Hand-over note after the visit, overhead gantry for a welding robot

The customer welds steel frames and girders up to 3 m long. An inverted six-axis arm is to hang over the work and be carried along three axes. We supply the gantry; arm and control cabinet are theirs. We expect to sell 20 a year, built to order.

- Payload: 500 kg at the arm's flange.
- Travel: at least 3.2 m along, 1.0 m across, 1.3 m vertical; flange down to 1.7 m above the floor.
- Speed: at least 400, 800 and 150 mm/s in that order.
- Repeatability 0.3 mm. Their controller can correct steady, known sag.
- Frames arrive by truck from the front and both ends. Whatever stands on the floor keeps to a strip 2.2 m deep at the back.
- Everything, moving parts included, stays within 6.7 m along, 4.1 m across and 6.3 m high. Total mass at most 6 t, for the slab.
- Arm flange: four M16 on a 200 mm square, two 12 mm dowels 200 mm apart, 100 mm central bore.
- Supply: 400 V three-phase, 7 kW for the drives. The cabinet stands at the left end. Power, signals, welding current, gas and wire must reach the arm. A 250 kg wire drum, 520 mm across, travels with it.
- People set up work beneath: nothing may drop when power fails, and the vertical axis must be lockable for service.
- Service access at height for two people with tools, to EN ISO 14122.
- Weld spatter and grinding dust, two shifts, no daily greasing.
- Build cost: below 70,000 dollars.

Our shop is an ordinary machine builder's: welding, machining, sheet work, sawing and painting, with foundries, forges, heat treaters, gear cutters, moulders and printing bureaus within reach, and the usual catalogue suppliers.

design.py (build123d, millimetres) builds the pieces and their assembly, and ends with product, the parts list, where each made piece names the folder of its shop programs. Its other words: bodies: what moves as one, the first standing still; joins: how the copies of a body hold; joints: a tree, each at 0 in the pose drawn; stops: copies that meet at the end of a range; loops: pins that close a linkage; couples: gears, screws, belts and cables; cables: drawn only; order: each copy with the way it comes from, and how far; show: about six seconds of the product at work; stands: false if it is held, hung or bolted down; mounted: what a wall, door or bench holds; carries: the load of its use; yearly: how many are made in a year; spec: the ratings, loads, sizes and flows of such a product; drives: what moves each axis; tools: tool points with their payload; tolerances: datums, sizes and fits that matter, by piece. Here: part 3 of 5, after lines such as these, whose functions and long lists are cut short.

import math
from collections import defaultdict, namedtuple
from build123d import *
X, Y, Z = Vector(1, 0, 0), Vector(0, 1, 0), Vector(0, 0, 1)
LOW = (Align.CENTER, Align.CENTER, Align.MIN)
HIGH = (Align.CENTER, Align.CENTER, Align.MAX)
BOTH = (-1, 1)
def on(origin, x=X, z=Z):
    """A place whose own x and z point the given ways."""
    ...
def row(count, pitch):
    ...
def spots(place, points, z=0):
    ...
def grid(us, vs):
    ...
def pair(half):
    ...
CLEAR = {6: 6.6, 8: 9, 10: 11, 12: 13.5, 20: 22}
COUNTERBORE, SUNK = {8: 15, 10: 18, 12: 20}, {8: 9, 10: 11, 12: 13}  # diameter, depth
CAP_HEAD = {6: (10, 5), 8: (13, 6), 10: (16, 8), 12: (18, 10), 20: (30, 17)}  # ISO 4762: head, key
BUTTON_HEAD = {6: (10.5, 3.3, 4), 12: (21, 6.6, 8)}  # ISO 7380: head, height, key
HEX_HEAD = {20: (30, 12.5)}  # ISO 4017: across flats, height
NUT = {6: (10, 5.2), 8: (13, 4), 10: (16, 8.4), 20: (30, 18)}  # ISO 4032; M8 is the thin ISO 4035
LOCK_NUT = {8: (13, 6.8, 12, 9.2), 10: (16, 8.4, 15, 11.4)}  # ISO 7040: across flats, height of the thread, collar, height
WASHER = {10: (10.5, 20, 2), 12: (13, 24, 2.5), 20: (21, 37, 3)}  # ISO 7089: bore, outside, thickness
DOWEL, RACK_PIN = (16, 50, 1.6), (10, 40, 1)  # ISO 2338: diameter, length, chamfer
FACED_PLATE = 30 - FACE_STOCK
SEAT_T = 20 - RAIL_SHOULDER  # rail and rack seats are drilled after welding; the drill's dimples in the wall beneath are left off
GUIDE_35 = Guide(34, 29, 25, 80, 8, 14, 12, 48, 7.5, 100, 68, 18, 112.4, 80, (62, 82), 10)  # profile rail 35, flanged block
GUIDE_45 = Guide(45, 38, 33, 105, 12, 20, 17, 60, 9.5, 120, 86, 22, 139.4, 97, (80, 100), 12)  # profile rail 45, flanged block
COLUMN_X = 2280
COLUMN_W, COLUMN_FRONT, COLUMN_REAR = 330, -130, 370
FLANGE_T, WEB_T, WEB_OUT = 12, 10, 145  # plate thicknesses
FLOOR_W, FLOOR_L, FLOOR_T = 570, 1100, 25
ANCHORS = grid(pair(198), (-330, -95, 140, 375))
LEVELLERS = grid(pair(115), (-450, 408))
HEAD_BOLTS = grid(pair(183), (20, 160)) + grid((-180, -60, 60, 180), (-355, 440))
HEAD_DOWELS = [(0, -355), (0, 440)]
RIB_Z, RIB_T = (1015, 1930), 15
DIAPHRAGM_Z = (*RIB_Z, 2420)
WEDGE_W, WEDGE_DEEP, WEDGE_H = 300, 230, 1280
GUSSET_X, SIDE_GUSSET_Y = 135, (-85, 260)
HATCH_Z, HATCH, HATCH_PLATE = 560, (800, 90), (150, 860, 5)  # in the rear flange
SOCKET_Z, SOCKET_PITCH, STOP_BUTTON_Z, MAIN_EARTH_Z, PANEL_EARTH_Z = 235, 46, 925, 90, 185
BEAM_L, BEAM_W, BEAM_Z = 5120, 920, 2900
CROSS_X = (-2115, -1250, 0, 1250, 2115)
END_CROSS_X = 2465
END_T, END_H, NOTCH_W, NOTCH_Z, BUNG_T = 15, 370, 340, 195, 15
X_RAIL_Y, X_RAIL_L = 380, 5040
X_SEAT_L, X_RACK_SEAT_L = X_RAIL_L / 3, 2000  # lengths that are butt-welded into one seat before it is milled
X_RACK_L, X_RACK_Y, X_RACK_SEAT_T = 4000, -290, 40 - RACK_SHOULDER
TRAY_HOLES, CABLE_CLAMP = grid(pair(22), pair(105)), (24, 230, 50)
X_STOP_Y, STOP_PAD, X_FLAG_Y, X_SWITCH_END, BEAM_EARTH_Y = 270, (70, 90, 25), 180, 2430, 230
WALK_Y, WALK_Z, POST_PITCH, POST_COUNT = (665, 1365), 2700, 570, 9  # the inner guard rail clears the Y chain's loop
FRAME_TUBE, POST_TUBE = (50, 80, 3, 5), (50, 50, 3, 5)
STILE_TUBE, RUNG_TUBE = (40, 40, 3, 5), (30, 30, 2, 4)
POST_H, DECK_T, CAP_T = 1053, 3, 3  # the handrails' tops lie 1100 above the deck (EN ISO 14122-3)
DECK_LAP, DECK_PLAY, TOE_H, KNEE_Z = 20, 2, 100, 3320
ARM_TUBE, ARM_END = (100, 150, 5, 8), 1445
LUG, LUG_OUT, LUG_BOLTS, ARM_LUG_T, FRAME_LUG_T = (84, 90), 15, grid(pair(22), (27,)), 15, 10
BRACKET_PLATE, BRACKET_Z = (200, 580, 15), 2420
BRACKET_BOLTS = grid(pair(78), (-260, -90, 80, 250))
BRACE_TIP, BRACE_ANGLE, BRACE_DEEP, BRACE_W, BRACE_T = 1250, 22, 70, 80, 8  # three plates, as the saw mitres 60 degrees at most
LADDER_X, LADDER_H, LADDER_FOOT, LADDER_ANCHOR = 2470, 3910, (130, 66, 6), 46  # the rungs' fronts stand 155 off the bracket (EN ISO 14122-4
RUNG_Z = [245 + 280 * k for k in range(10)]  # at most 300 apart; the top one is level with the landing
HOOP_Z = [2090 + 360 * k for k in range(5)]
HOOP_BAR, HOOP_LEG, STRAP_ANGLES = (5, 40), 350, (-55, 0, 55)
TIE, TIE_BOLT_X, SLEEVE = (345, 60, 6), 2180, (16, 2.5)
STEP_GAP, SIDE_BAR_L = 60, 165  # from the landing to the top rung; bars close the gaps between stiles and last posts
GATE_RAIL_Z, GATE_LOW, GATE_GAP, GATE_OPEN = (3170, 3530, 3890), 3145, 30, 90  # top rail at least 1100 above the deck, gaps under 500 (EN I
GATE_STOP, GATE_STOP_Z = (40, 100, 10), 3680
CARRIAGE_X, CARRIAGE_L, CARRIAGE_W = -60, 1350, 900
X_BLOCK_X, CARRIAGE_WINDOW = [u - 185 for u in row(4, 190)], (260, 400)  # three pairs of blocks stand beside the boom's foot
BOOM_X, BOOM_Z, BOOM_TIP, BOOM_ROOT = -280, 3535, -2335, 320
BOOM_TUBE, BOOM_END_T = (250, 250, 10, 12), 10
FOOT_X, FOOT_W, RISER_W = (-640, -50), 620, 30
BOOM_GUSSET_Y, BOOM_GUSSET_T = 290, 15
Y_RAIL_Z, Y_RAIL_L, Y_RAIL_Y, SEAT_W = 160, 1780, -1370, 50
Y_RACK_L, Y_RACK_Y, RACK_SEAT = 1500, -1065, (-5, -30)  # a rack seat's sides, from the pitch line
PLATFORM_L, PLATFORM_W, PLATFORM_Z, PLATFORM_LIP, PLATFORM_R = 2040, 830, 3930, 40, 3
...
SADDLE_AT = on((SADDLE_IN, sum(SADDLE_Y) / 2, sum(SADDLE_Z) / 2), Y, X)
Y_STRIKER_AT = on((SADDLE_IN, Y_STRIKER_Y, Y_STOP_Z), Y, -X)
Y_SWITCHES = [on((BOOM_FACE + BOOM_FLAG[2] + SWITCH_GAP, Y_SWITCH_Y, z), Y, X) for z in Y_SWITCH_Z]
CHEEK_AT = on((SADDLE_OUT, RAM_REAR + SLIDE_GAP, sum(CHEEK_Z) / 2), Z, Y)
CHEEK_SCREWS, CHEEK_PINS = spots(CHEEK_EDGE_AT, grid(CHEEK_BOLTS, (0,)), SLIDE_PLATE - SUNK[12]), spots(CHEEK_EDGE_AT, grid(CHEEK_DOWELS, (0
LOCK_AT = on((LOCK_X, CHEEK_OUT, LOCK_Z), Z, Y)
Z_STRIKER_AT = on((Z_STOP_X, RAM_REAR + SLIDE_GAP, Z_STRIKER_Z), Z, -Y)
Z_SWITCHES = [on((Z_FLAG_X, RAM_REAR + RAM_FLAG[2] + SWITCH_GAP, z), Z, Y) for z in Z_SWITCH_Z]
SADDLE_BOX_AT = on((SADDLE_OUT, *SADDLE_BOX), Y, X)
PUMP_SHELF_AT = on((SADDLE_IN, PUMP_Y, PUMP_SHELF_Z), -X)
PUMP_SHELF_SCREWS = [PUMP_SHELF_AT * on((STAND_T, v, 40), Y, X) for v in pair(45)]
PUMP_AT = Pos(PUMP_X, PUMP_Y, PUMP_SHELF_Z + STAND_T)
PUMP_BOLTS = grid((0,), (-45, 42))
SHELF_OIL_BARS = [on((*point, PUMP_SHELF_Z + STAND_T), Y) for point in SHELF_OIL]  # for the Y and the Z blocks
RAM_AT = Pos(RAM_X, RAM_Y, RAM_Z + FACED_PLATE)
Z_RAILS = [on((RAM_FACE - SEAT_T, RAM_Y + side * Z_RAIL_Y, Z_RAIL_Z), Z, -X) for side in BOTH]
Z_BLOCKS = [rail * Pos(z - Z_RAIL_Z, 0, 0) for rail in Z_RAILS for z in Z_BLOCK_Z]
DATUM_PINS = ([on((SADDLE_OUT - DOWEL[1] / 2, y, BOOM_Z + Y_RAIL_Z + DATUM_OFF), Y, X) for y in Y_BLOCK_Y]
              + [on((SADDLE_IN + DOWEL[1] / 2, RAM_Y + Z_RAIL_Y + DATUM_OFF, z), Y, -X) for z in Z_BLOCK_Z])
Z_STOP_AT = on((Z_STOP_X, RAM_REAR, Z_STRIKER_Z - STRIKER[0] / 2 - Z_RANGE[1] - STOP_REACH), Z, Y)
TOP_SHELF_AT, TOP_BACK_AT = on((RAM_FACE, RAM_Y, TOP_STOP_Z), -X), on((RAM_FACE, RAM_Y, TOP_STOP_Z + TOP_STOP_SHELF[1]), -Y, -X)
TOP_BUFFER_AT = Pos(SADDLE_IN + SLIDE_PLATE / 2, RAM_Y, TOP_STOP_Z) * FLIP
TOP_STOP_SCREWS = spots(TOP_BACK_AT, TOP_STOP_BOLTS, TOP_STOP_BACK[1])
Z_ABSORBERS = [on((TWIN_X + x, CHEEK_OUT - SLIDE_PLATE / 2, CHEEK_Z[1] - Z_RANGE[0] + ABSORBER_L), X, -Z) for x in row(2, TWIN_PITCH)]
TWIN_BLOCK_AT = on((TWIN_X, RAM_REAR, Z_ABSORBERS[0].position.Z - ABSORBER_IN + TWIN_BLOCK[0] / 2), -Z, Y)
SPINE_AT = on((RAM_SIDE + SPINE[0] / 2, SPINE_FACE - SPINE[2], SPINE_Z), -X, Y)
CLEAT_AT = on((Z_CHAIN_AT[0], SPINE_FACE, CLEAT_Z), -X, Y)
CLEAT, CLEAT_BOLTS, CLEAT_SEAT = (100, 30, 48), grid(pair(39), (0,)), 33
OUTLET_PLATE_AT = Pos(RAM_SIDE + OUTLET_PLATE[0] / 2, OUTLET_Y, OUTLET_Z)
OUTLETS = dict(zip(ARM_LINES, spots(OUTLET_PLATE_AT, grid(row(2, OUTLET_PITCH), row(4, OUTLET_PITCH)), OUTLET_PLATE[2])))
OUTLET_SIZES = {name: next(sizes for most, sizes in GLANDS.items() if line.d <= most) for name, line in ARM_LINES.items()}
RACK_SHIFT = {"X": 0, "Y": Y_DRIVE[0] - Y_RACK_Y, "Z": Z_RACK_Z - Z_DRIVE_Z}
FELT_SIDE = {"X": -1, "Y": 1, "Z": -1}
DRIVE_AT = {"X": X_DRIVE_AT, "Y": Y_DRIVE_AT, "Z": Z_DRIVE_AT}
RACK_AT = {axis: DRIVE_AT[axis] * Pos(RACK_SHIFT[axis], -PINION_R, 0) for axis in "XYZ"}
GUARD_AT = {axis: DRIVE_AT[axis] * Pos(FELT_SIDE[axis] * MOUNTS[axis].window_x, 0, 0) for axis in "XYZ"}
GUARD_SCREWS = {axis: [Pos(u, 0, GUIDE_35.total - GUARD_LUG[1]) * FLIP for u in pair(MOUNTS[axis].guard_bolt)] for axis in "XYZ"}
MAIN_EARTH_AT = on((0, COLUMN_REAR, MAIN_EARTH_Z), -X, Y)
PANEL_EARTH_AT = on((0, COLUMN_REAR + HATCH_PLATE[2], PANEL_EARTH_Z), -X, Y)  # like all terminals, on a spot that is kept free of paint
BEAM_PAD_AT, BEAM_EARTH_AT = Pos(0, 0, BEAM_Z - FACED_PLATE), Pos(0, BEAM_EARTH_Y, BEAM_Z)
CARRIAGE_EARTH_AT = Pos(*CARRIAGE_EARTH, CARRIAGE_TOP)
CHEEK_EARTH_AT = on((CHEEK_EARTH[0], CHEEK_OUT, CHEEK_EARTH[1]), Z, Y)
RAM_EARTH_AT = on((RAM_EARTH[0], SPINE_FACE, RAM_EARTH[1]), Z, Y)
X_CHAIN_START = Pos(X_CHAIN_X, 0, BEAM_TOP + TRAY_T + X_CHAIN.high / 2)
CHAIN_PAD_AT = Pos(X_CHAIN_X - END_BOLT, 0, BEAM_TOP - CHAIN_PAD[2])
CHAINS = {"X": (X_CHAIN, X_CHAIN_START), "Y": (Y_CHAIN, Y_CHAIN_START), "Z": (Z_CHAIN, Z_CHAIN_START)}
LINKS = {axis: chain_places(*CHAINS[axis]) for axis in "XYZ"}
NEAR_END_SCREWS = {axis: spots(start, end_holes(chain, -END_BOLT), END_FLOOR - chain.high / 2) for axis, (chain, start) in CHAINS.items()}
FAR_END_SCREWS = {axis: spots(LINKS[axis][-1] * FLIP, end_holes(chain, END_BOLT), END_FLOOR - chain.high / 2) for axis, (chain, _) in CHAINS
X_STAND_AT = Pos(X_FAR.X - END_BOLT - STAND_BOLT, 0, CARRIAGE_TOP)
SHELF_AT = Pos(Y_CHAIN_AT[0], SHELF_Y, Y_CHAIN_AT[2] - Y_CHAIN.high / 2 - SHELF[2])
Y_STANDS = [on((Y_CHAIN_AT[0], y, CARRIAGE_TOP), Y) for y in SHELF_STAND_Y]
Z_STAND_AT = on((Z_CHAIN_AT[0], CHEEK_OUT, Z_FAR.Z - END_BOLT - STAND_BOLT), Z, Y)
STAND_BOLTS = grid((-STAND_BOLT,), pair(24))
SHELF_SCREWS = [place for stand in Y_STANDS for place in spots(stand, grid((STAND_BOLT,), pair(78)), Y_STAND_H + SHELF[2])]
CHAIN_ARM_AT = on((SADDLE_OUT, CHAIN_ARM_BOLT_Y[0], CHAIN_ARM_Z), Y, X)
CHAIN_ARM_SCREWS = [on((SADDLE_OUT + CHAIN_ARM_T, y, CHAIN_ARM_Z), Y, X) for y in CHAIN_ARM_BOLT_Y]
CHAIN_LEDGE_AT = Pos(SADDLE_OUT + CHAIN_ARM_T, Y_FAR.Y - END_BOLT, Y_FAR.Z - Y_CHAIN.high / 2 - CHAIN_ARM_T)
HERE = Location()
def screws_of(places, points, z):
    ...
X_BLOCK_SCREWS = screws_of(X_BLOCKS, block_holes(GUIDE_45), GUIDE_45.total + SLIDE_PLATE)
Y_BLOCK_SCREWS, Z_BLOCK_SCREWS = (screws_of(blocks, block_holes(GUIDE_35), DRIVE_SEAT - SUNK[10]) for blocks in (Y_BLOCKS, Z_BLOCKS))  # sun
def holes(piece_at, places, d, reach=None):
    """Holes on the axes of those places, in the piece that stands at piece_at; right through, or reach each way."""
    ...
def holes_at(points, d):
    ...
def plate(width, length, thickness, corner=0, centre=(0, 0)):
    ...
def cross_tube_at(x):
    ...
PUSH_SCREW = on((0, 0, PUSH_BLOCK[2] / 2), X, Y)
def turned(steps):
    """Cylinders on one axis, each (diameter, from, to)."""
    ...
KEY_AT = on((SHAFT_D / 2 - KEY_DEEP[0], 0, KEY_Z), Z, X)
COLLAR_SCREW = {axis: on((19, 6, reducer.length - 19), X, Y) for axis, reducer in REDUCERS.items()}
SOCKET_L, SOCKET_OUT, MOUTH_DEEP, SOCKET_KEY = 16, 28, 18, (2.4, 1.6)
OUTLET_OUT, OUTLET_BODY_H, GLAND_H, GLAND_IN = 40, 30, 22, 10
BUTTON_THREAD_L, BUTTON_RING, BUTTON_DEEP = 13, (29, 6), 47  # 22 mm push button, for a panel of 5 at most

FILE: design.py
def on_spine(line):
    """Where a line lies over the spine, in the cleat."""
    return on((line.lane - Z_LANE, 0, Z_CHAIN.high / 2 + line.tier * TIER), X, Y)


def make_cable_cleat():
    with BuildPart() as part:
        Box(*CLEAT, align=LOW)
        for line in ARM_LINES.values():
            holes(HERE, [on_spine(line)], line.d)
        with Locations(*spots(HERE, CLEAT_BOLTS, CLEAT[2])):
            CounterBoreHole(CLEAR[6] / 2, 5.5, CLEAT[2] - CLEAT_SEAT)
    return part.part


MANIFOLD, TANK, TANK_Y, PUMP_HEAD_H, VALVE_Y, GAUGE_Y, GAUGE_Z = (60, 250, 24), (56, 66, 95), 92, 85, 8, -80, 103


def make_pump_manifold():
    with BuildPart() as part:
        add(plate(*MANIFOLD, 3))
        with Locations((0, VALVE_Y, 0)):  # filter and metering valve
            add(turned([(28, 0, 120), (20, 120, 150)]))
        with Locations((0, GAUGE_Y, 0)):
            add(turned([(12, 0, GAUGE_Z - 27)]))
        holes_at(PUMP_BOLTS, CLEAR[6])
    return part.part


def make_pump_tank():
    with BuildPart() as part:
        Box(*TANK, align=LOW)
        fillet(part.edges().filter_by(Axis.Z), 10)
        offset(amount=-3, openings=part.faces().sort_by(Axis.Z)[-1])
    return part.part


def make_pump_head():
    with BuildPart() as part:
        Box(*TANK[:2], PUMP_HEAD_H, align=LOW)
        fillet(part.edges().filter_by(Axis.Z), 5)
        with Locations((-TANK[0] / 2, 0, PUMP_HEAD_H / 2)):  # the timer's window
            Box(3, 40, 36, mode=Mode.SUBTRACT)
    return part.part


def make_pump_gauge():
    with BuildPart() as part:
        Cylinder(27, 26)
        add(turned([(44, 10, 13)]), mode=Mode.SUBTRACT)
    return part.part


def oil_port_at(side, v):
    """Outlets point to -x, the two inlets to +x."""
    return on((0, v, OIL_BAR[2] / 2), Y, side * X)


def make_oil_distributor():
    with BuildPart() as part:
        Box(*OIL_BAR, align=LOW)
        with Locations(*(oil_port_at(-1, v) for v in OIL_OUTLETS), *(oil_port_at(1, v) for v in OIL_INLETS)):
            Cylinder(OIL_PORT[0] / 2, OIL_PORT[1], align=LOW)
        holes_at(OIL_BOLTS, CLEAR[6])
    return part.part


def shank(d, length):
    with BuildPart() as part:
        Cylinder(d / 2, length, align=HIGH)
        chamfer(part.faces().sort_by(Axis.Z)[0].edges(), 0.6)
    return part.part


def key_socket(top, key, deep):
    with BuildSketch(Plane.XY.offset(top)) as sketch:
        RegularPolygon(key / 2, 6, major_radius=False)
    extrude(sketch.sketch, amount=-deep, mode=Mode.SUBTRACT)


def hexagon(flats, height):
    with BuildPart() as part:
        Cylinder(flats / math.sqrt(3) + 0.01, height, align=LOW)
        chamfer(part.edges().filter_by(GeomType.CIRCLE), flats * 0.06)
        with BuildSketch():
            RegularPolygon(flats / 2, 6, major_radius=False)
        extrude(amount=height, mode=Mode.INTERSECT)
    return part.part


def make_cap_screw(d, length):
    head, key = CAP_HEAD[d]
    with BuildPart() as part:
        Cylinder(head / 2, d, align=LOW)
        chamfer(part.faces().sort_by(Axis.Z)[-1].edges(), 0.09 * d)
        add(shank(d, length))
        key_socket(d, key, 0.55 * d)
    return part.part


def make_button_screw(d, length):
    head, height, key = BUTTON_HEAD[d]
    with BuildPart() as part:
        with BuildSketch(Plane.XZ):
            with BuildLine():
                Polyline((0.2 * head, height), (0, height), (0, 0), (head / 2, 0), (head / 2, 0.15 * height))
                ThreePointArc((head / 2, 0.15 * height), (0.38 * head, 0.7 * height), (0.2 * head, height))
            make_face()
        revolve(axis=Axis.Z)
        add(shank(d, length))
        key_socket(height, key, 0.6 * height)
    return part.part


def make_hex_bolt(d, length):
    with BuildPart() as part:
        add(hexagon(*HEX_HEAD[d]))
        add(shank(d, length))
    return part.part


def make_shaft_screw():
    return make_button_screw(SHAFT_THREAD[0], SHAFT_SCREW_L)


def make_nut(d, sizes=NUT):
    with BuildPart() as part:
        add(hexagon(*sizes[d]))
        holes_at([(0, 0)], d)
    return part.part


def make_lock_nut(d):
    flats, thread_h, collar, height = LOCK_NUT[d]
    with BuildPart() as part:
        add(hexagon(flats, thread_h))
        Cylinder(collar / 2, height, align=LOW)
        fillet(part.faces().sort_by(Axis.Z)[-1].edges(), 0.9)
        holes_at([(0, 0)], d)
    return part.part


def make_washer(d):
    bore, outside, thickness = WASHER[d]
    with BuildPart() as part:
        Cylinder(outside / 2, thickness, align=LOW)
        holes_at([(0, 0)], bore)
    return part.part

def make_compression_limiter():
    with BuildPart() as part:
        add(turned([(LIMITER[0], -GUARD_LUG[1], 0), (LIMITER_FLANGE[0], 0, LIMITER_FLANGE[1])]))
        holes_at([(0, 0)], LIMITER[1])
    return part.part


def make_dowel(d, length, lead):
    with BuildPart() as part:
        Cylinder(d / 2, length, align=LOW)
        chamfer(part.edges().filter_by(GeomType.CIRCLE), lead)
    return part.part


# ---------------------------------------------------------------- where each copy stands, what it is joined to, and how it gets there
PLACES, BODIES, JOINS, JOINTS, STOPS, COUPLES, LOOPS, DRIVES = defaultdict(list), defaultdict(list, frame=[]), [], [], [], [], [], []


def xyz(vector):
    return [round(value, 6) + 0 for value in vector]


def way(place, direction=Z):
    return (place * Pos(direction)).position - place.position


def placed(name, shape):
    return [place * shape for place in PLACES[name]]


def join(kind, copy, *others):
    JOINS.extend([copy, other, kind] for other in others)


class Stage:
    """A sub-assembly that is built step by step. Moves lead from a copy's place outward."""

    def __init__(self, name, body="frame"):
        self.name, self.body, self.steps = name, body, []

    def copy(self, name, place, body=None):
        PLACES[name].append(place)
        BODIES[body or self.body].append(f"{name}-{len(PLACES[name])}")
        return BODIES[body or self.body][-1]

    def step(self, copies, *moves):
        if len(moves) > 1:
            self.steps.append({"put": copies, "path": [xyz(move) for move in moves]})
        else:
            self.steps.append({"put": copies, **({"from": xyz(moves[0].normalized()), "travel": round(moves[0].length)} if moves else {})})
        return copies

    def put(self, name, place, *moves, body=None):
        return self.step([self.copy(name, place, body)], *moves)[0]

    def put_all(self, name, places, *moves):
        return self.step([self.copy(name, place) for place in places], *moves)

    def weld(self, name, place, move, *onto):  # MAG welds
        copy = self.put(name, place, move)
        join("weld", copy, *onto)
        return copy

    def screw(self, name, places, travel=None, body=None, aside=()):
        """Screws, nuts and threaded parts: all that point one way go in at one step, with thread locker where no nut locks them."""
        steps = defaultdict(list)
        for place in places:
            steps[tuple(xyz(way(place)))].append(self.copy(name, place, body))
        for direction, copies in steps.items():
            self.step(copies, Vector(direction) * (travel or int(name.split("x")[-1]) + 5), *aside)
        return [copy for copies in steps.values() for copy in copies]

    def screw_on_washers(self, name, places, travel=None, aside=()):
        """Screws in slots and wide holes; the places are those of the washers."""
        size = name.split()[-1].split("x")[0]
        self.screw(f"Washer {size}", places, travel or 20, aside=aside)
        self.screw(name, [place * Pos(0, 0, WASHER[int(size[1:])][2]) for place in places], travel, aside=aside)

    def take(self, stage, *moves):
        self.steps.append({"group": stage.name, "steps": stage.steps})
        self.step([f"@{stage.name}"], *moves)


def fit_rails(stage, name, guide, length, rails):
    for rail in rails:
        stage.put(name, rail, way(rail) * 80)
    stage.screw("Cap screw M12x40" if guide is GUIDE_45 else "Cap screw M8x30", screws_of(rails, rail_holes(guide, length), guide.high - guide.sink))


def fit_rack(stage, axis, length, *seats):  # the pins' holes are reamed through rack and seat once the rack is screwed to its shoulder
    stage.put(f"{axis} rack", RACK_AT[axis], way(RACK_AT[axis]) * 80)
    stage.screw("Cap screw M8x30", spots(RACK_AT[axis], rack_holes(length), RACK - RACK_SINK))
    for k, pin in enumerate(stage.put_all("Rack pin", spots(RACK_AT[axis], rack_pins(length), RACK - RACK_PIN[1]), way(RACK_AT[axis]) * 50)):
        join("press", pin, seats[k // 2])


def rack_seat_at(axis, thickness):
    return RACK_AT[axis] * Pos(0, 0, -thickness)


def fit_stop(stage, place):
    stage.put("Stop block", place, way(place) * 100)
    stage.screw("Cap screw M10x55", spots(place, STOP_BOLTS, STOP[2] - SUNK[10]))
    return stage.screw("Buffer", [place * on((STOP[0] / 2, 0, BUFFER_Z), Y, X)], 25)[0]


def fit_absorber(stage, at):
    _, rod = stage.step([stage.copy("Shock absorber body", at), stage.copy("Shock absorber rod", at)], way(at) * (ABSORBER_IN + 10))
    stage.screw("Lock ring", [at * Pos(0, 0, ABSORBER_IN)], 150)
    return rod


def fit_striker(stage, place):
    striker = stage.put("Striker", place, way(place) * 100)
    stage.screw("Cap screw M12x60", spots(place, STRIKER_BOLTS, STRIKER[2] - SUNK[12]))
    return striker


def fit_dowels(stage, places, into, *moves):  # their holes are reamed through both plates once these are aligned and bolted, not singly
    for dowel in stage.put_all("Dowel", [place * Pos(0, 0, -DOWEL[1] / 2) for place in places], *moves):
        join("press", dowel, into)


def fit_switches(stage, places, face, travel):
    """Each is screwed in until its gap is right, and locked on the plate's face, that far above its tip."""
    stage.screw("Limit switch", places, travel)
    stage.screw("Switch nut", [place * Pos(0, 0, face) for place in places], SWITCH_L - face + 5)


def flag_middle(flag, switch_at_end, side):
    return switch_at_end + side * (FLAG_PAST - flag[0] / 2)


def fit_oil_bars(stage, places):
    stage.put_all("Oil distributor", places, Z * 60)
    stage.screw("Cap screw M6x30", screws_of(places, OIL_BOLTS, OIL_BAR[2]))


def fit_earth(stage, place, screw="Button screw M6x12", travel=40):
    stage.put("Earth terminal", place, way(place) * travel)
    stage.screw(screw, spots(place, TERMINAL_BOLTS, TERMINAL_FOOT[2]), travel)


def fit_box(stage, place):
    stage.put("Distributor box", place, way(place) * 70)
    stage.screw("Cap screw M6x40", spots(place, BOX_BOLTS, BOX[2]))


# ---------------------------------------------------------------- putting the drives together
Slide = namedtuple("Slide", "on moves along range carrier turn ratio servo plug rated speed")  # turn: degrees of the pinion a mm
TURN = 360 / (TEETH * TOOTH_PITCH)
SLIDES = {"X": Slide("frame", "carriage", X, X_RANGE, "carriage", -TURN, 20, SMALL_SERVO, 0, 3800, 500),
          "Y": Slide("carriage", "saddle", Y, Y_RANGE, "saddle", TURN, 10, SMALL_SERVO, 90, 1900, 1000),
          "Z": Slide("saddle", "ram", Z, Z_RANGE, "saddle", TURN, 50, LIFT_SERVO, -90, 9700, 200)}
PEAK = 1.8  # what the reducers bear while speeding up, in rated torques; the amplifiers are limited to it
MESHED = {axis: Rot(0, 0, TURN * RACK_SHIFT[axis] - 90) for axis in "XYZ"}
FELT_AT = {axis: DRIVE_AT[axis] * Pos(FELT_SIDE[axis] * FELT_OFFSET, 0, 0) for axis in "XYZ"}
SERVO_AT = {axis: DRIVE_AT[axis] * Pos(0, 0, REDUCER_Z[axis] + REDUCERS[axis].length) * Rot(0, 0, SLIDES[axis].plug) for axis in "XYZ"}
JOINTS += [{"name": axis, "type": "slide", "on": slide.on, "moves": slide.moves, "at": xyz(DRIVE_AT[axis].position), "axis": xyz(slide.along), "range": list(slide.range)}
           for axis, slide in SLIDES.items()]


def spindle(name, axis, place):
    JOINTS.append({"name": name, "type": "hinge", "on": SLIDES[axis].carrier, "moves": name, "at": xyz(place.position), "axis": xyz(way(place))})
    return name


def fit_guard(stage, axis):
    screws = [GUARD_AT[axis] * screw for screw in GUARD_SCREWS[axis]]
    stage.put({"X": "Pinion pan", "Y": "Pinion guard", "Z": "Lift pinion guard"}[axis], GUARD_AT[axis], way(GUARD_AT[axis]) * -80)
    stage.screw("Compression limiter", screws, 80)
    stage.screw("Button screw M6x12", [screw * Pos(0, 0, LIMITER_FLANGE[1]) for screw in screws], 80)


def fit_felt_pinion(stage, axis):
    felt = stage.copy("Felt pinion", FELT_AT[axis] * MESHED[axis], spindle(f"{axis} felt", axis, FELT_AT[axis]))
    stage.step([stage.copy("Felt axle", FELT_AT[axis]), felt], way(FELT_AT[axis]) * -120)
    COUPLES.append({"follows": f"{axis} felt", "drive": axis, "ratio": SLIDES[axis].turn, "between": [felt, f"{axis} rack-1"]})


def fit_drive(stage, axis):
    slide, at, reducer, mount, lifts = SLIDES[axis], DRIVE_AT[axis], REDUCERS[axis], MOUNTS[axis], axis == "Z"
    up, face, shaft, motor = way(at), at * Pos(0, 0, REDUCER_Z[axis]), at * MESHED[axis], SERVO_AT[axis]
    wheel, rotor, size = spindle(f"{axis} pinion", axis, at), spindle(f"{axis} rotor", axis, at), "Lift servo" if lifts else "Servo"
    unit = Stage(f"{axis} drive", slide.carrier)
    _, output, sun = unit.step([unit.copy(f"{axis} reducer housing", face), unit.copy(f"{axis} reducer output", shaft, wheel),
                                unit.copy(f"{axis} reducer input", face, rotor)])
    unit.put("Lift motor plate" if lifts else "Motor plate", at * Pos(0, 0, DRIVE_SEAT) * Rot(0, 0, 90 - 90 * FELT_SIDE[axis]), up * -120)
    bolts = reducer_bolts(reducer)
    unit.screw(f"Cap screw M{reducer.screw}x{reducer.screw_l}", spots(at * Pos(0, 0, DRIVE_SEAT) * FLIP, bolts, -SUNK[reducer.screw]))
    for side, points in zip(BOTH, (bolts[:2], bolts[2:])):
        unit.screw(f"Lock nut M{reducer.screw}", spots(face, points, reducer.flange_t), 20, aside=[way(at, X) * side * 100])
    if not lifts:
        join("press", unit.put("Key", shaft * KEY_AT, way(shaft, X) * 30, body=wheel), output)
    pinion = unit.put("Lift pinion" if lifts else "Pinion", shaft, up * -80, body=wheel)
    unit.put("Pinion washer", shaft * FLIP, up * -30, body=wheel)
    unit.screw("Shaft screw", [shaft * FLIP * Pos(0, 0, WASHER_T)], SHAFT_SCREW_L + 5, wheel)
    fit_felt_pinion(unit, axis)
    servo = [unit.copy(f"{size} stator", motor), unit.copy(f"{size} rotor", motor, rotor), unit.copy(f"{size} case", motor),
             unit.copy(f"{size} encoder", motor * Pos(0, 0, slide.servo[0])), unit.copy(f"{size} brake", motor * Pos(0, 0, slide.servo[0] - SERVO_FLANGE_T))]
    unit.step(servo, up * 80)
    unit.screw("Cap screw M6x20", [face * COLLAR_SCREW[axis]], SERVO, rotor)
    join("clamp", sun, servo[1])
    unit.screw("Cap screw M8x30", spots(motor, SERVO_BOLTS, SERVO_FLANGE_T))
    stage.take(unit, way(at, Y) * 8, up * 200)
    stage.screw_on_washers(f"Cap screw M10x{mount.bolt_l}", spots(face, mount.bolts))
    block = at * Pos(0, PUSH_Y[axis], DRIVE_SEAT)
    stage.put("Push block", block, up * 40)
    stage.screw("Cap screw M8x35", spots(block, grid(pair(PUSH_BOLT), (0,)), PUSH_BLOCK[2]))
    jack, along = Stage(f"{axis} push screw", slide.carrier), at * Pos(0, 0, DRIVE_SEAT) * PUSH_SCREW
    jack.put("Cap screw M8x35", along * Pos(0, 0, mount.plate[1] / 2 + 35))
    jack.put("Thin nut M8", along * Pos(0, 0, PUSH_Y[axis] + PUSH_BLOCK[1] / 2), way(along) * -40)
    stage.take(jack, way(along) * 35)
    COUPLES.append({"follows": wheel, "drive": axis, "ratio": slide.turn, "between": [pinion, f"{axis} rack-1"]})
    COUPLES.append({"follows": rotor, "drive": wheel, "ratio": slide.ratio, "between": [sun, output], "unit": True})
    DRIVES.append({"joint": axis, "by": servo[:2], "rated": slide.rated, "peak": round(PEAK * slide.rated), "speed": slide.speed, "brake": True})


CHAIN_ENDS = {"X": ("frame", "carriage"), "Y": ("carriage", "saddle"), "Z": ("ram", "saddle")}
END_WAYS = {("Y", "near"): [Z * 60, Y * -520]}  # where an end can't come in square to its seat


def fit_chain(stage, axis):
    (chain, start), (near, far) = CHAINS[axis], CHAIN_ENDS[axis]
    headings, _ = chain_line(chain)
    for end, place, body, screws in (("near", start, near, NEAR_END_SCREWS[axis]), ("far", LINKS[axis][-1], far, FAR_END_SCREWS[axis])):
        moves = END_WAYS.get((axis, end), [way(start) * 60])
        stage.put(f"{axis} chain {end} end", place, *moves, body=body)
        if body == "frame":
            stage.screw("Button screw M6x16", screws, body=body)
        else:
            stage.screw("Button screw M6x12", screws, 60, body, moves[1:])
    for k, place in enumerate(LINKS[axis][:-1]):
        link, angle = f"{axis} link {k}", headings[k] - (headings[k - 1] if k else 0)
        stage.steps.append({"put": [stage.copy(f"{axis} chain link", place, link)], "in_place": "opened"})  # it comes in one length and is laid in
        JOINTS.append({"name": link, "type": "hinge", "on": f"{axis} link {k - 1}" if k else near, "moves": link, "at": xyz(place.position),
                       "axis": xyz(way(start, -Y)), "range": [-angle - 10 * (k == len(headings) - 2), 180 / chain.bend - angle], "limp": True})
    LOOPS.append({"between": [link, far], "at": xyz(LINKS[axis][-1].position), "axis": xyz(way(start, Y))})


# ---------------------------------------------------------------- putting columns and beam together
def weld_column(name, at):
    column = Stage(name)
    base = column.put("Base plate", at * Pos(0, 0, FLOOR_T))
    front = column.weld("Front flange", at * on((0, COLUMN_FRONT, COLUMN_Z), -X, Y), Z * 100, base)
    webs = [column.weld("Column web", at * on((x, COLUMN_Y, COLUMN_Z), Y, X), Z * 100, base, front) for x in (-WEB_OUT, WEB_OUT - WEB_T)]
    for z in DIAPHRAGM_Z:
        column.weld("Diaphragm", at * Pos(0, 0, z - WEB_T / 2), Y * 600, front, *webs)
    rear = column.weld("Rear flange", at * REAR_FLANGE_AT, Y * 100, base, *webs)
    for side, web in zip(BOTH, webs):
        for z in RIB_Z:
            column.weld("Column rib", at * on((side * (WEB_OUT + COLUMN_W / 2) / 2, COLUMN_FRONT + FLANGE_T, z), X, Y), X * side * 100, web)
    cheeks = [column.weld("Wedge side", at * on((x, COLUMN_FRONT, COLUMN_Z), -Y, -X), Y * -400, base, front) for x in (WEB_T - WEB_OUT, WEB_OUT)]
    column.weld("Wedge face", at * on((0, COLUMN_FRONT - WEDGE_DEEP, COLUMN_Z), X, (0, -WEDGE_H, WEDGE_DEEP)), Y * -400, base, front, *cheeks)
    head = column.weld("Head plate", at * Pos(0, 0, HEAD_Z), Z * 100, front, rear, *webs)
    for side, web in zip(BOTH, webs):
        column.weld("Front gusset", at * on((side * GUSSET_X - FLANGE_T / 2, COLUMN_FRONT, HEAD_Z), -Y, X), Y * -300, head, front)
        column.weld("Rear gusset", at * on((side * GUSSET_X + FLANGE_T / 2, COLUMN_REAR, HEAD_Z), Y, -X), Y * 300, head, rear)
        for y in SIDE_GUSSET_Y:
            column.weld("Side gusset", at * on((side * WEB_OUT, y - side * FLANGE_T / 2, HEAD_Z), side * X, side * Y), X * side * 100, head, web)
    fit_earth(column, at * MAIN_EARTH_AT)
    return column


def bolt_down(stage, at):
    """Levelling screws stand on the floor plate and anchor bolts go into it; a nut locks each, on a washer over the anchors' wide holes."""
    for points, length, tip, washer in ((LEVELLERS, 60, FLOOR_T, 0), (ANCHORS, 80, 2, WASHER[20][2])):
        bolts = Stage(f"{length} mm bolts at {at.position.X:.0f}")
        bolts.put_all(f"Hex bolt M20x{length}", spots(at, points, tip + length))
        bolts.put_all("Nut M20", spots(at, points, COLUMN_Z + washer), Z * -80)
        if washer:
            bolts.put_all("Washer M20", spots(at, points, COLUMN_Z), Z * -80)
        stage.take(bolts, Z * length)


SOCKET_PLATE_AT = COLUMNS[0] * HATCH_AT
SOCKET_END = HATCH_PLATE[2] - SOCKET_L
BUTTON_AT = SOCKET_PLATE_AT * Pos(0, STOP_BUTTON_Z - HATCH_Z, HATCH_PLATE[2])


def named(line, kind):
    return f"{line.capitalize()} {kind}"


def fit_panel_nuts(stage, places, threads, travel):
    for size, name in ((32, "Arm socket nut"), (25, "Socket nut")):
        stage.screw(name, [place * FLIP for place, thread_d in zip(places, threads) if thread_d == size], travel)


def build_socket_plate():
    panel = Stage("socket plate")
    panel.put("Socket plate", SOCKET_PLATE_AT)
    for name, place in zip(COLUMN_LINES, spots(SOCKET_PLATE_AT, SOCKETS, HATCH_PLATE[2])):
        panel.screw(named(name, "socket"), [place], 30)
    fit_panel_nuts(panel, spots(SOCKET_PLATE_AT, SOCKETS), SOCKET_THREADS, 30)
    fit_earth(panel, COLUMNS[0] * PANEL_EARTH_AT, "Button screw M6x16")
    panel.screw("Nut M6", [place * FLIP for place in spots(COLUMNS[0] * PANEL_EARTH_AT, TERMINAL_BOLTS, -HATCH_PLATE[2])], 20)
    panel.screw("Stop button", [BUTTON_AT], 50)
    panel.screw("Stop button ring", [BUTTON_AT * FLIP * Pos(0, 0, HATCH_PLATE[2])], 30)
    panel.screw("Stop button contacts", [BUTTON_AT * FLIP * Pos(0, 0, BUTTON_THREAD_L)], 30)
    return panel


def build_beam():
    beam = Stage("beam")
    tubes = beam.put_all("Beam tube", BEAM_TUBES)
    crosses = [beam.weld("Cross tube", cross_tube_at(x), Z * 300, *tubes) for x in CROSS_X]
    for side, at, cross, stop in zip(BOTH, COLUMNS, (crosses[0], crosses[-1]), X_STOPS):
        end = beam.weld("End cross tube", cross_tube_at(side * END_CROSS_X), Z * 300, *tubes)
        beam.weld("Beam pad", at * BEAM_PAD_AT, Z * -100, end, cross, *tubes)
        beam.weld("Beam flag", Pos(flag_middle(BEAM_FLAG, side * X_SWITCH_END, side), X_FLAG_Y, BEAM_TOP), Z * 50, end)
        beam.weld("Absorber block", stop, Z * 50, beam.weld("Stop pad", stop * Pos(0, 0, -STOP_PAD[2]), Z * 50, end))
        for y, long_tube in zip(pair(TUBE_Y), tubes):
            beam.weld("Tube bung", on((side * (TUBE_L / 2 - BUNG_T), y, BEAM_Z), side * Y, side * X), X * side * 50, long_tube)
    kinds = ("seat", "middle seat", "seat")
    fronts = [beam.weld(f"Front {kind}", place, Z * 100, tubes[0], *under) for kind, place, under in zip(kinds, FRONT_SEATS, (crosses[:2], crosses[2:3], crosses[3:]))]
    rears = [beam.weld(f"Rear {kind}", place, Z * 100, tubes[1]) for kind, place in zip(kinds, REAR_SEATS)]
    bars = [beam.weld("X rack seat", rack_seat_at("X", X_RACK_SEAT_T) * Pos(x, 0, 0), Z * 100, *fronts[k:k + 2], crosses[2 * k + 1])
            for k, x in enumerate(row(2, X_RACK_SEAT_L))]
    for lengths in (fronts, rears, bars):  # butt welds
        join("weld", lengths[1], *lengths[::2])
    # The bays are closed from below once the seats are welded: each plate by an unbroken 3.5 fillet all round, in back steps from mid-span outward.
    for k, kind in enumerate(("Outer", "Inner", "Inner", "Outer")):
        beam.weld(f"{kind} top plate", BAY_TOPS[k], Z * -300, *tubes, *crosses[k:k + 2])
        beam.weld(f"{kind} bottom plate", BAY_BOTTOMS[k], Z * -100, *tubes, *crosses[k:k + 2])
    beam.weld("Chain pad", CHAIN_PAD_AT, Z * 100, "Inner top plate-2")
    fit_rails(beam, "X rail", GUIDE_45, X_RAIL_L, X_RAILS)
    fit_rack(beam, "X", X_RACK_L, *bars)
    for k, x in enumerate(X_BLOCK_X):
        beam.step([beam.copy("Guide block 45", place, "carriage") for place in X_BLOCKS[k::len(X_BLOCK_X)]], X * (BEAM_L / 2 + 100 - x))
    fit_earth(beam, COLUMNS[0] * BEAM_EARTH_AT, travel=300)
    beam.put("Cable tray", TRAY_AT, Z * 150)
    beam.put("Chain tray", TRAY_AT, Z * 150)
    beam.screw("Button screw M6x12", TRAY_SCREWS[:2] + TRAY_SCREWS[4:])
    beam.put("Cable clamp", CABLE_CLAMP_AT, Z * 150)
    beam.screw("Cap screw M6x60", [screw * Pos(0, 0, CABLE_CLAMP[2]) for screw in TRAY_SCREWS[2:4]])
    absorbers = [fit_absorber(beam, place * ABSORBER_AT) for place in X_STOPS]
    for side in BOTH:
        end = on((side * TUBE_L / 2, 0, BEAM_Z), side * Y, side * X)
        beam.put("End plate", end, X * side * 50)
        beam.screw("Cap screw M10x30", spots(end, END_BOLTS, END_T))
    return beam, absorbers


# ---------------------------------------------------------------- putting walkway and ladder together
LUGS = [on((0, y + side * LUG_OUT, ARM_TOP), side * X) for side, y in zip(BOTH, WALK_Y)]
TIE_AT = [on((TIE_BOLT_X, WALK_Y[k] + BOTH[k] * FRAME_TUBE[0] / 2, z), X, BOTH[k] * Y) for k, z in ((0, TIE_Z), (1, TIE_Z), (1, HANDRAIL_Z))]


def weld_bracket(name, at):
    bracket, under, slope = Stage(name), ARM_TOP - ARM_TUBE[1], math.radians(BRACE_ANGLE)
    back = bracket.put("Bracket plate", at * BRACKET_AT)
    arm = bracket.weld("Bracket arm", at * on((0, ARM_ROOT, ARM_TOP - ARM_TUBE[1] / 2), -X, Y), Y * 100, back)
    bracket.weld("Arm cap", at * on((0, ARM_END, ARM_TOP - ARM_TUBE[1] / 2), -X, Y), Y * 50, arm)
    cheeks = [bracket.weld("Brace cheek", at * on((x, ARM_ROOT, under), Y, X), Z * -500, back, arm) for x in (-BRACE_W / 2, BRACE_W / 2 - BRACE_T)]
    bracket.weld("Brace flange", at * on((0, ARM_ROOT, under - BRACE_DROP), -X, (0, math.sin(slope), -math.cos(slope))), Z * -500, back, *cheeks)
    for place in LUGS:
        bracket.weld("Arm lug", at * place, Z * 50, arm)
    return bracket


def weld_walkway():
    walk, half, middle = Stage("walkway"), POST_TUBE[0] / 2, WALK_Z + FRAME_TUBE[1] / 2
    girders = walk.put_all("Walkway girder", [on((-WALK_L / 2, y, middle), Y, X) for y in WALK_Y])
    for tie, girder in zip(TIE_AT, girders):
        walk.weld("Girder sleeve", tie, way(tie) * 80, girder)
    bearers = [walk.weld("Walkway bearer", on((x, WALK_Y[0] + half, middle), -X, Y), Z * 150, *girders) for x in POST_X]
    stringers = [walk.weld("Walkway stringer", on((x + half, WALK_MID, DECK_Z - half), Y, X), Z * 150, *bearers[k:k + 2]) for k, x in enumerate(POST_X[:-1])]
    for side, at in zip(BOTH, COLUMNS):
        for y, place, girder in zip(WALK_Y, LUGS, girders):
            walk.weld("Frame lug", at * place * Pos(0, 0, ARM_LUG_T), Z * -50, girder)
            walk.weld("Girder cap", on((side * WALK_L / 2, y, middle), side * Y, side * X), X * side * 50, girder)
    mid = POST_COUNT // 2
    decks = [walk.weld("Walkway deck", Pos(0, WALK_MID, DECK_Z) * turn, Z * 100, *girders, *under)
             for turn, under in ((ABOUT, bearers[:mid + 1] + stringers[:mid]), (HERE, bearers[mid:] + stringers[mid:]))]
    guards, toe_z, top = [], DECK_Z + DECK_T + TOE_H / 2, HANDRAIL_Z
    for out, y, girder in zip(BOTH, WALK_Y, girders):
        posts = [walk.weld("Rail post", Pos(x, y, DECK_Z), Z * 100, girder) for x in POST_X]
        toes = [walk.weld("Toe plate", on((side * POST_X[-1] / 2, y - out * half, toe_z), out * X, -out * Y), Z * 100, deck, *beside)
                for side, deck, beside in zip(BOTH, decks, (posts[:mid + 1], posts[mid:]))]
        for k, x in enumerate(POST_X[:-1]):
            walk.weld("Knee rail", on((x + half, y, KNEE_Z), Y, X), Y * out * 100, *posts[k:k + 2])
        guards.append((posts, toes[0]))
    (inner, inner_toe), (outer, outer_toe) = guards
    end_post = walk.weld("Rail post", Pos(POST_X[0], WALK_MID, DECK_Z), Z * 100, bearers[0])
    walk.weld("End toe plate", on((POST_X[0] + half, WALK_MID, toe_z), Y, X), Z * 100, decks[0], end_post, inner_toe, outer_toe)
    for y, corner in ((WALK_Y[0], inner[0]), (WALK_MID, outer[0])):
        walk.weld("End knee rail", on((POST_X[0], y + half, KNEE_Z), -X, Y), X * -100, end_post, corner)
    handrail = walk.weld("Handrail", on((-WALK_L / 2, WALK_Y[1], top), Y, X), Z * 100, *outer)
    walk.weld("Girder sleeve", TIE_AT[2], Y * 80, handrail)
    end_rail = walk.weld("End rail", on((POST_X[0], WALK_Y[0] - half, top), -X, Y), Z * 100, handrail, inner[0], end_post)
    inner_rail = walk.weld("Inner handrail", on((POST_X[0] + half, WALK_Y[0], top), Y, X), Z * 100, end_rail, *inner[1:])
    for point, x, z, rail in (((-WALK_L / 2, WALK_Y[1], top), Y, -X, handrail), ((WALK_L / 2, WALK_Y[1], top), Y, X, handrail),
                              ((POST_X[0], WALK_Y[0] - half, top), X, -Y, end_rail), ((WALK_L / 2, WALK_Y[0], top), Y, X, inner_rail)):
        walk.weld("Rail cap", on(point, x, z), z * 50, rail)
    return walk


def fit_gate(ladder, stiles):
    """It hangs between the stiles, is pushed open from the ladder, and shuts by its hinges' springs."""
    body, half = "gate", STILE_TUBE[0] / 2
    stop = ladder.weld("Gate stop", on((LADDER_X + half, STILE_Y[0] + (GATE_STOP[1] - GATE_GAP) / 2, GATE_STOP_Z), -Z, X), X * 50, stiles[0])
    gate = Stage(body, body)
    uprights = gate.put_all("Gate upright", [Pos(LADDER_X, y, GATE_LOW) for y in GATE_Y])
    for z in GATE_RAIL_Z:
        gate.weld("Gate rail", on((LADDER_X, GATE_Y[0] + half, z), -X, Y), X * 100, *uprights)
    for y, upright in zip(GATE_Y, uprights):
        gate.weld("Stile cap", Pos(LADDER_X, y, LADDER_H), Z * 50, upright)
    for place in HINGES:
        fixed, moving = gate.step([gate.copy("Hinge post leaf", place, "frame"), gate.copy("Hinge gate leaf", place)], X * -50)
        join("weld", moving, uprights[1])
        join("weld", fixed, stiles[1])
    ladder.take(gate, X * -150)
    JOINTS.append({"name": body, "type": "hinge", "on": "frame", "moves": body, "at": xyz(HINGES[0].position), "axis": xyz(-Z), "range": [0, GATE_OPEN], "holds_by": "hand"})
    STOPS.extend({"joint": body, "at": end, "between": [uprights[0], other]} for end, other in ((0, stop), (GATE_OPEN, "Handrail-1")))

def weld_ladder():
    ladder, half = Stage("ladder"), STILE_TUBE[0] / 2
    stiles = ladder.put_all("Ladder stile", [Pos(LADDER_X, y, LADDER_FOOT[2]) for y in STILE_Y])
    for z in RUNG_Z:
        ladder.weld("Ladder rung", on((LADDER_X, STILE_Y[0] + half, z), -X, Y), X * 100, *stiles)
    for y, stile in zip(STILE_Y, stiles):
        ladder.weld("Ladder foot", Pos(LADDER_X, y, 0), Z * -50, stile)
        ladder.weld("Stile cap", Pos(LADDER_X, y, LADDER_H), Z * 50, stile)
    ties = [ladder.weld("Ladder tie", tie, way(tie) * 50, stile) for tie, stile in zip(TIE_AT, (*stiles, stiles[1]))]
    landing = (LADDER_X - RUNG_TUBE[0] / 2 - STEP_GAP - FRAME_TUBE[1] / 2, STILE_Y[0] - half, DECK_Z - FRAME_TUBE[0] / 2)
    ladder.weld("Ladder landing", on(landing, Z, Y), Z * 100, *ties[:2])
    for k, z in ((1, KNEE_Z), (0, KNEE_Z), (0, HANDRAIL_Z)):
        ladder.weld("Side bar", on((LADDER_X + half, STILE_Y[k] + BOTH[k] * (half + HOOP_BAR[0] / 2), z), Y, -X), Y * BOTH[k] * 50, stiles[k])
    hoops = [ladder.weld("Cage hoop", Pos(LADDER_X - half, WALK_MID, z), X * 200, *stiles) for z in HOOP_Z]
    for angle in STRAP_ANGLES:
        strap = Pos(LADDER_X - half + HOOP_LEG, WALK_MID, HOOP_Z[0] - HOOP_BAR[1] / 2) * Rot(0, 0, angle) * Pos(HOOP_R + HOOP_BAR[0], 0, 0)
        ladder.weld("Cage strap", strap, way(strap, X) * 300, *hoops)
    fit_gate(ladder, stiles)
    return ladder


# ---------------------------------------------------------------- putting ram, saddle and boom together
def fit_top_stop(ram):
    bracket, thickness = Stage("top stop", "ram"), TOP_STOP_BACK[1]
    shelf = bracket.put("Top stop shelf", TOP_SHELF_AT)
    back = bracket.weld("Top stop back", TOP_BACK_AT, Z * 50, shelf)
    bracket.weld("Top stop rib", TOP_BACK_AT * on((thickness / 2, 0, thickness), Z, -X), Z * 100, shelf, back)
    ram.take(bracket, X * -100)
    ram.screw("Cap screw M10x25", TOP_STOP_SCREWS)
    ram.screw("Buffer", [TOP_BUFFER_AT], 25)


def build_ram():
    ram = Stage("ram", "ram")
    box = ram.put("Ram tube", RAM_AT)
    ram.weld("Ram foot", Pos(RAM_X, RAM_Y, RAM_Z), Z * -100, box)
    cap = ram.weld("Ram cap", RAM_AT * Pos(0, 0, RAM_TUBE_L), Z * 100, box)
    for rail, turn in zip(Z_RAILS, (HERE, ABOUT)):  # both shoulders inward
        ram.weld("Z rail seat", rail * Pos(0, 0, -SEAT_T) * turn, X * -100, box)
    bar = ram.weld("Z rack seat", rack_seat_at("Z", SEAT_T), Y * 100, box)
    ram.weld("Rack guard", Pos(Z_RACK_X + RACK_SEAT[1] - RACK_GUARD_GAP - RACK_GUARD[0] / 2, RAM_REAR + RACK_GUARD[1] / 2, RACK_GUARD_Z), Y * 100, box)
    ram.weld("Ram spine", SPINE_AT, X * 100, box)
    ram.weld("Outlet plate", OUTLET_PLATE_AT, X * 100, box)
    ram.weld("Twin absorber block", TWIN_BLOCK_AT, Y * 100, box, cap)
    for end, side in zip(Z_RANGE[::-1], BOTH):
        ram.weld("Ram flag", on((Z_FLAG_X, RAM_REAR, Z_SWITCH_Z[1] - end + side * (Z_END_LEAD + RAM_FLAG[0] / 2)), Z, Y), Y * 100, box)
    fit_rails(ram, "Z rail", GUIDE_35, Z_RAIL_L, Z_RAILS)
    fit_rack(ram, "Z", Z_RACK_L, bar)
    ram.screw("Eye bolt", [Pos(RAM_X, RAM_Y, RAM_Z + RAM_H)], 40)
    for k in (1, 0):
        drop = Z_BLOCK_Z[k] - (Z_RAIL_Z - Z_RAIL_L / 2) + 70
        ram.step([ram.copy("Guide block 35", place, "saddle") for place in Z_BLOCKS[k::2]], Z * -drop, X * -150)
    fit_top_stop(ram)
    rods, buffer = [fit_absorber(ram, place) for place in Z_ABSORBERS], fit_stop(ram, Z_STOP_AT)
    fit_earth(ram, RAM_EARTH_AT)
    ram.put("Cable cleat", CLEAT_AT, Y * 100)
    ram.screw("Cap screw M6x40", spots(CLEAT_AT, CLEAT_BOLTS, CLEAT_SEAT))
    for name, place in OUTLETS.items():
        ram.screw(named(name, "outlet"), [place], OUTLET_OUT + 10)
    fit_panel_nuts(ram, [place * Pos(0, 0, -OUTLET_PLATE[2]) for place in OUTLETS.values()], [sizes[0] for sizes in OUTLET_SIZES.values()], OUTLET_OUT)
    return ram, (rods[0], buffer)


def fit_ram_lock(stage):
    name = "ram lock"
    parts = stage.step([stage.copy("Ram lock body", LOCK_AT), stage.copy("Ram lock pin", LOCK_AT, name)], Y * 100)
    stage.screw("Cap screw M10x40", spots(LOCK_AT, LOCK_BOLTS, LOCK_FLANGE[2]), LOCK_CASE[2] + 40)
    JOINTS.append({"name": name, "type": "slide", "on": "saddle", "moves": name, "at": xyz(LOCK_AT.position), "axis": xyz(-Y), "range": [0, LOCK_STROKE], "holds_by": parts})
    STOPS.extend({"joint": name, "at": end, "between": parts[::-1]} for end in (0, LOCK_STROKE))


def build_slide():
    """Saddle and cheek on the ram. Gives the stage, the Y striker and the pairs that stop Z."""
    saddle = Stage("saddle", "saddle")
    table = saddle.put("Saddle plate", SADDLE_AT)
    for pins in (DATUM_PINS[:2], DATUM_PINS[2:]):
        fit_dowels(saddle, pins, table, way(pins[0]) * -60)
    y_striker = fit_striker(saddle, Y_STRIKER_AT)
    fit_guard(saddle, "Y")
    fit_box(saddle, SADDLE_BOX_AT)
    cheek = Stage("cheek", "saddle")
    upper = cheek.put("Drive cheek", CHEEK_AT)
    lower = fit_striker(cheek, Z_STRIKER_AT)
    fit_guard(cheek, "Z")
    fit_earth(cheek, CHEEK_EARTH_AT)
    slide, buffers = build_ram()
    slide.body = "saddle"
    slide.take(saddle, X * -200)
    slide.screw("Cap screw M10x35", Z_BLOCK_SCREWS)
    slide.take(cheek, X * 600)
    slide.screw("Cap screw M12x35", CHEEK_SCREWS)
    fit_dowels(slide, CHEEK_PINS, table, X * -70)
    fit_ram_lock(slide)
    fit_switches(slide, Y_SWITCHES, SADDLE_OUT - Y_SWITCHES[0].position.X, 70)
    fit_switches(slide, Z_SWITCHES, CHEEK_OUT - Z_SWITCHES[0].position.Y, 70)
    arm = Stage("chain arm", "saddle")
    arm.weld("Chain ledge", CHAIN_LEDGE_AT, X * 50, arm.put("Chain arm", CHAIN_ARM_AT))
    slide.take(arm, X * 200)
    slide.screw("Cap screw M8x20", CHAIN_ARM_SCREWS)
    return slide, y_striker, list(zip((upper, lower), buffers))


def build_boom():
    """Boom, saddle and ram with both drives. Gives the stage and the pairs that stop Y and Z."""
    boom = Stage("boom", "carriage")
    foot = boom.put("Boom foot", FOOT_AT)
    inset = BOOM_TUBE[0] / 2 - BOOM_TUBE[3] - RISER_W / 2 - 10
    risers = [boom.weld("Boom riser", on((BOOM_X + x + RISER_W / 2, 0, (FOOT_TOP + BOOM_BOTTOM) / 2), Z, -X), Z * 100, foot) for x in pair(inset)]
    lower = boom.weld("Lower boom tube", BOOM_TUBES[0], Z * 100, *risers)
    upper = boom.weld("Upper boom tube", BOOM_TUBES[1], Z * 100, lower)  # stitch welds in the groove between the tubes
    for side, y in zip(BOTH, (BOOM_TIP, BOOM_ROOT)):
        boom.weld("Boom end", on((BOOM_X, y, BOOM_Z), X, side * Y), Y * side * 50, lower, upper)
        middle, half = side * BOOM_GUSSET_Y, BOOM_GUSSET_T / 2
        boom.weld("Wide boom gusset", on((BOOM_FACE - BOOM_TUBE[0], middle - half, FOOT_TOP), -X, Y), X * -300, foot, lower, upper)
        boom.weld("Narrow boom gusset", on((BOOM_FACE, middle + half, FOOT_TOP), X, -Y), X * 300, foot, lower, upper)
    for rail, box in zip(Y_RAILS, (lower, upper)):  # both rails lie on their shoulders
        boom.weld("Y rail seat", rail * Pos(0, 0, -SEAT_T) * ABOUT, X * 200, box)
    bar = boom.weld("Y rack seat", rack_seat_at("Y", SEAT_T), X * 200, lower)
    for z, end, side in zip(Y_SWITCH_Z, Y_RANGE, BOTH):
        boom.weld("Boom flag", on((BOOM_FACE, flag_middle(BOOM_FLAG, Y_SWITCH_Y + end, side), z), Y, X), X * 200, upper)
    end_bar = boom.weld("Boom end bar", END_BAR_AT, X * 200, lower, upper)
    for place, onto in zip(Y_STOPS, ((upper, end_bar), (upper,))):
        boom.weld("Absorber block", place, X * 200, *onto)
    fit_rails(boom, "Y rail", GUIDE_35, Y_RAIL_L, Y_RAILS)
    fit_rack(boom, "Y", Y_RACK_L, bar)
    absorbers = [fit_absorber(boom, place * ABSORBER_AT) for place in Y_STOPS]
    boom.body = "saddle"
    for k, y in enumerate(Y_BLOCK_Y):
        boom.put_all("Guide block 35", Y_BLOCKS[k::2], Y * (Y_RAIL_Y + Y_RAIL_L / 2 + 70 - y), X * 150)
    slide, striker, z_stops = build_slide()
    boom.take(slide, X * 200)
    boom.screw("Cap screw M10x35", Y_BLOCK_SCREWS, 450)
    boom.put("Z chain stand", Z_STAND_AT, Y * 200)
    boom.screw("Cap screw M8x20", spots(Z_STAND_AT, STAND_BOLTS, STAND_T))
    fit_drive(boom, "Y")
    fit_drive(boom, "Z")
    boom.put("Pump shelf", PUMP_SHELF_AT, Z * 100)
    boom.screw("Cap screw M8x20", PUMP_SHELF_SCREWS)
    tank = PUMP_AT * Pos(0, TANK_Y, MANIFOLD[2])
    boom.step([boom.copy("Pump manifold", PUMP_AT), boom.copy("Pump tank", tank), boom.copy("Pump head", tank * Pos(0, 0, TANK[2])),
               boom.copy("Pump gauge", PUMP_AT * on((0, GAUGE_Y, GAUGE_Z), Y, -X))], Z * 100)
    boom.screw("Cap screw M6x30", spots(PUMP_AT, PUMP_BOLTS, MANIFOLD[2]))
    fit_oil_bars(boom, SHELF_OIL_BARS)
    return boom, [(striker, rod) for rod in absorbers], z_stops


def weld_platform():
    platform, half = Stage("platform", "carriage"), PLATFORM_TUBE[0] / 2
    middle, start = PLATFORM_FRAME_Z + half, half - PLATFORM_POST[1]
    girders = platform.put_all("Platform girder", [on((CARRIAGE_X - PLATFORM_FRAME_L / 2, y, middle), Y, X) for y in pair(PLATFORM_POST[1])])
    bearers = [platform.weld("Platform bearer", on((CARRIAGE_X + x, start, middle), -X, Y), Z * 100, *girders) for x in row(4, PLATFORM_CROSS_PITCH)]
    for side in BOTH:
        x, posts = CARRIAGE_X + side * PLATFORM_POST[0], []
        for y, girder in zip(pair(PLATFORM_POST[1]), girders):
            posts.append(platform.weld("Platform post", Pos(x, y, PLATFORM_POST_Z), Z * -100, girder))
            platform.weld("Post foot", Pos(x, y, CARRIAGE_TOP), Z * -50, posts[-1])
            platform.weld("Platform gusset", on((x + side * half, y + side * PLATFORM_GUSSET_T / 2, PLATFORM_FRAME_Z), -Z, -side * Y), X * side * 400, posts[-1], girder)
        platform.weld("Platform bearer", on((x, start, PLATFORM_RAIL_Z), -X, Y), X * side * 500, *posts)
    deck = platform.weld("Platform deck", Pos(CARRIAGE_X, 0, PLATFORM_Z), Z * 100, *girders, *bearers)
    platform.weld("Drum ring", Pos(CARRIAGE_X, 0, PLATFORM_Z), Z * 100, deck)
    platform.put("Assist feeder", ASSIST_AT, Z * -60)
    platform.screw("Button screw M6x12", spots(ASSIST_AT, ASSIST_BOLTS, DECK_T))
    platform.screw("Wire coupling", [WIRE_COUPLING_AT], 30)
    return platform


def build_gantry():
    """Gives the order of assembly."""
    site = Stage("gantry")
    site.put_all("Floor plate", COLUMNS)
    for side, at in zip(("left", "right"), COLUMNS):
        site.take(weld_column(f"{side} column", at), Z * 200)
        bolt_down(site, at)
    site.take(build_socket_plate(), Y * 200)
    site.put("Blank plate", COLUMNS[1] * HATCH_AT, Y * 200)
    site.screw("Button screw M6x12", screws_of([at * HATCH_AT for at in COLUMNS], HATCH_BOLTS, HATCH_PLATE[2]))
    beam, x_absorbers = build_beam()
    site.take(beam, Z * 200)
    for side in BOTH:
        bolts = [(x, y) for x, y in HEAD_BOLTS if (y > COLUMN_REAR) == (side > 0)]
        site.screw("Cap screw M20x50", [place * FLIP for place in screws_of(COLUMNS, bolts, HEAD_Z)], 450, aside=[Y * side * 800])
    for at, head in zip(COLUMNS, ("Head plate-1", "Head plate-2")):
        for side, place in zip(BOTH, spots(at, HEAD_DOWELS, HEAD_Z + FACED_PLATE)):
            fit_dowels(site, [place], head, Z * -100, Y * side * 800)
    for side, at in zip(("left", "right"), COLUMNS):
        site.take(weld_bracket(f"{side} bracket", at), Y * 300)
        site.screw("Cap screw M12x30", spots(at * BRACKET_AT, BRACKET_BOLTS, BRACKET_PLATE[2]))
    site.take(weld_walkway(), Z * 800)
    site.screw_on_washers("Cap screw M12x25", screws_of([at * place for at in COLUMNS for place in LUGS], LUG_BOLTS, ARM_LUG_T + FRAME_LUG_T))
    site.take(weld_ladder(), X * 600)
    site.screw_on_washers("Cap screw M10x70", [tie * Pos(0, 0, TIE[2]) for tie in TIE_AT])
    for tie in TIE_AT:
        site.screw("Nut M10", [tie * Pos(0, 0, -FRAME_TUBE[0]) * FLIP], 30)

    site.body = "carriage"
    carriage = Stage("carriage", "carriage")
    table = carriage.put("Carriage plate", CARRIAGE_AT)
    x_strikers = [fit_striker(carriage, place) for place in X_STRIKERS]
    fit_guard(carriage, "X")
    fit_earth(carriage, CARRIAGE_EARTH_AT)
    site.take(carriage, Z * 300)
    site.screw("Cap screw M12x45", X_BLOCK_SCREWS)
    fit_switches(site, X_SWITCHES, CARRIAGE_TOP - X_SWITCHES[0].position.Z, 100)
    fit_drive(site, "X")
    fit_box(site, CARRIAGE_BOX_AT)
    fit_oil_bars(site, X_OIL_BARS)
    boom, y_stops, z_stops = build_boom()
    site.take(boom, Z * 500)
    site.screw("Cap screw M20x50", FOOT_SCREWS)
    fit_dowels(site, FOOT_PINS, table, Z * 60)
    site.put_all("Shelf stand", Y_STANDS, Z * 700)
    site.screw("Cap screw M8x20", screws_of(Y_STANDS, STAND_BOLTS, STAND_T))
    site.take(weld_platform(), Z * 900)
    for side, feet in zip(BOTH, (POST_FEET[:2], POST_FEET[2:])):
        site.screw_on_washers("Cap screw M10x25", screws_of(feet, POST_FOOT_BOLTS, POST_FOOT[2]), 90, aside=[X * side * 500])
    for places, moves in ((COVERS[:2], [Y * -200]), (COVERS[2:], [Y * 60, Z * 900])):
        site.step([site.copy("Beam cover", place, "frame") for place in places], *moves)
    site.screw("Button screw M6x12", COVER_SCREWS, body="frame")
    site.put("Chain shelf", SHELF_AT, Y * -900)
    site.screw("Button screw M6x12", SHELF_SCREWS)
    site.put("X chain stand", X_STAND_AT, Vector(-30, 0, 80), Y * 530, Z * 700)  # between platform and guard rail
    site.screw("Cap screw M8x20", spots(X_STAND_AT, STAND_BOLTS, STAND_T), 100, aside=[Y * 530, Z * 700])
    for axis in "XYZ":
        fit_chain(site, axis)
    stops = {"X": zip(x_strikers, x_absorbers), "Y": y_stops, "Z": z_stops}
    STOPS.extend({"joint": axis, "at": end, "between": list(between)} for axis in "XYZ" for end, between in zip(SLIDES[axis].range, stops[axis]))
    return site.steps


ORDER = build_gantry()


# ---------------------------------------------------------------- the ways of cables and hoses
def via(body, *points):
    return [[body, xyz(Vector(point)), xyz(Vector(heading).normalized())] for point, heading in points]


def end_of(place, height, sense=1):
    """The point that high on a place's axis, and the way of a cable that leaves (1) or arrives (-1) there."""
    return (place * Pos(0, 0, height)).position, way(place) * sense


def backward(route):
    return [[body, point, [-value for value in heading]] for body, point, heading in route[::-1]]


def cable(d, *routes, finish="black rubber"):
    return {"d": d, "finish": finish, "through": [point for route in routes for point in route]}


def abreast(body, line, *places):
    """A line's points in a bundle whose middle runs along the x of those places; their z is the way of tier 1."""
    return via(body, *(((place * Pos(0, line.lane, line.tier * TIER)).position, way(place, X)) for place in places))


def half_way(start, end, heading):
    """The middle of an S of two like arcs, and the heading there."""
    start, end = Vector(start), Vector(end)
    chord = (end - start).normalized()
    return (start + end) / 2, chord * (2 * chord.dot(heading)) - heading


def through_chain(axis, line):
    (chain, start), (near, far) = CHAINS[axis], CHAIN_ENDS[axis]
    turn = {"X": FLIP, "Y": HERE, "Z": Pos(0, Z_LANE - 2 * line.lane, 0)}[axis]
    stations = [(near, start, -END_L), *((f"{axis} link {k}", place, chain.pitch / 2) for k, place in enumerate(LINKS[axis][:-1])), (far, LINKS[axis][-1], END_L + 15)]
    return [abreast(body, line, place * Pos(u, 0, 0) * turn)[0] for body, place, u in stations]


def over_beam(line):
    """Out of the column's head, along the tray and through the X chain."""
    x, level, lying = -COLUMN_X, X_CHAIN_START.position.Z, X_CHAIN_START.position.Z - 4
    along = [(x + CABLE_R, level), (x + 2 * CABLE_R, level), (x + 5 * CABLE_R, lying), (X_CHAIN_X - 4 * CABLE_R, lying)]
    return abreast("frame", line, on((x, 0, level - CABLE_R), Z, X), *(on((u, 0, z), X, -Z) for u, z in along)) + through_chain("X", line)


def to_carriage(line):
    socket = spots(SOCKET_PLATE_AT, SOCKETS)[list(LINES.values()).index(line)]
    x, z = line.tier * TIER - COLUMN_X, socket.position.Z
    return via("frame", end_of(socket, SOCKET_END, -1), ((x, CABLE_R - line.lane, z), -Y), ((x, -line.lane, z + CABLE_R), Z)) + over_beam(line)
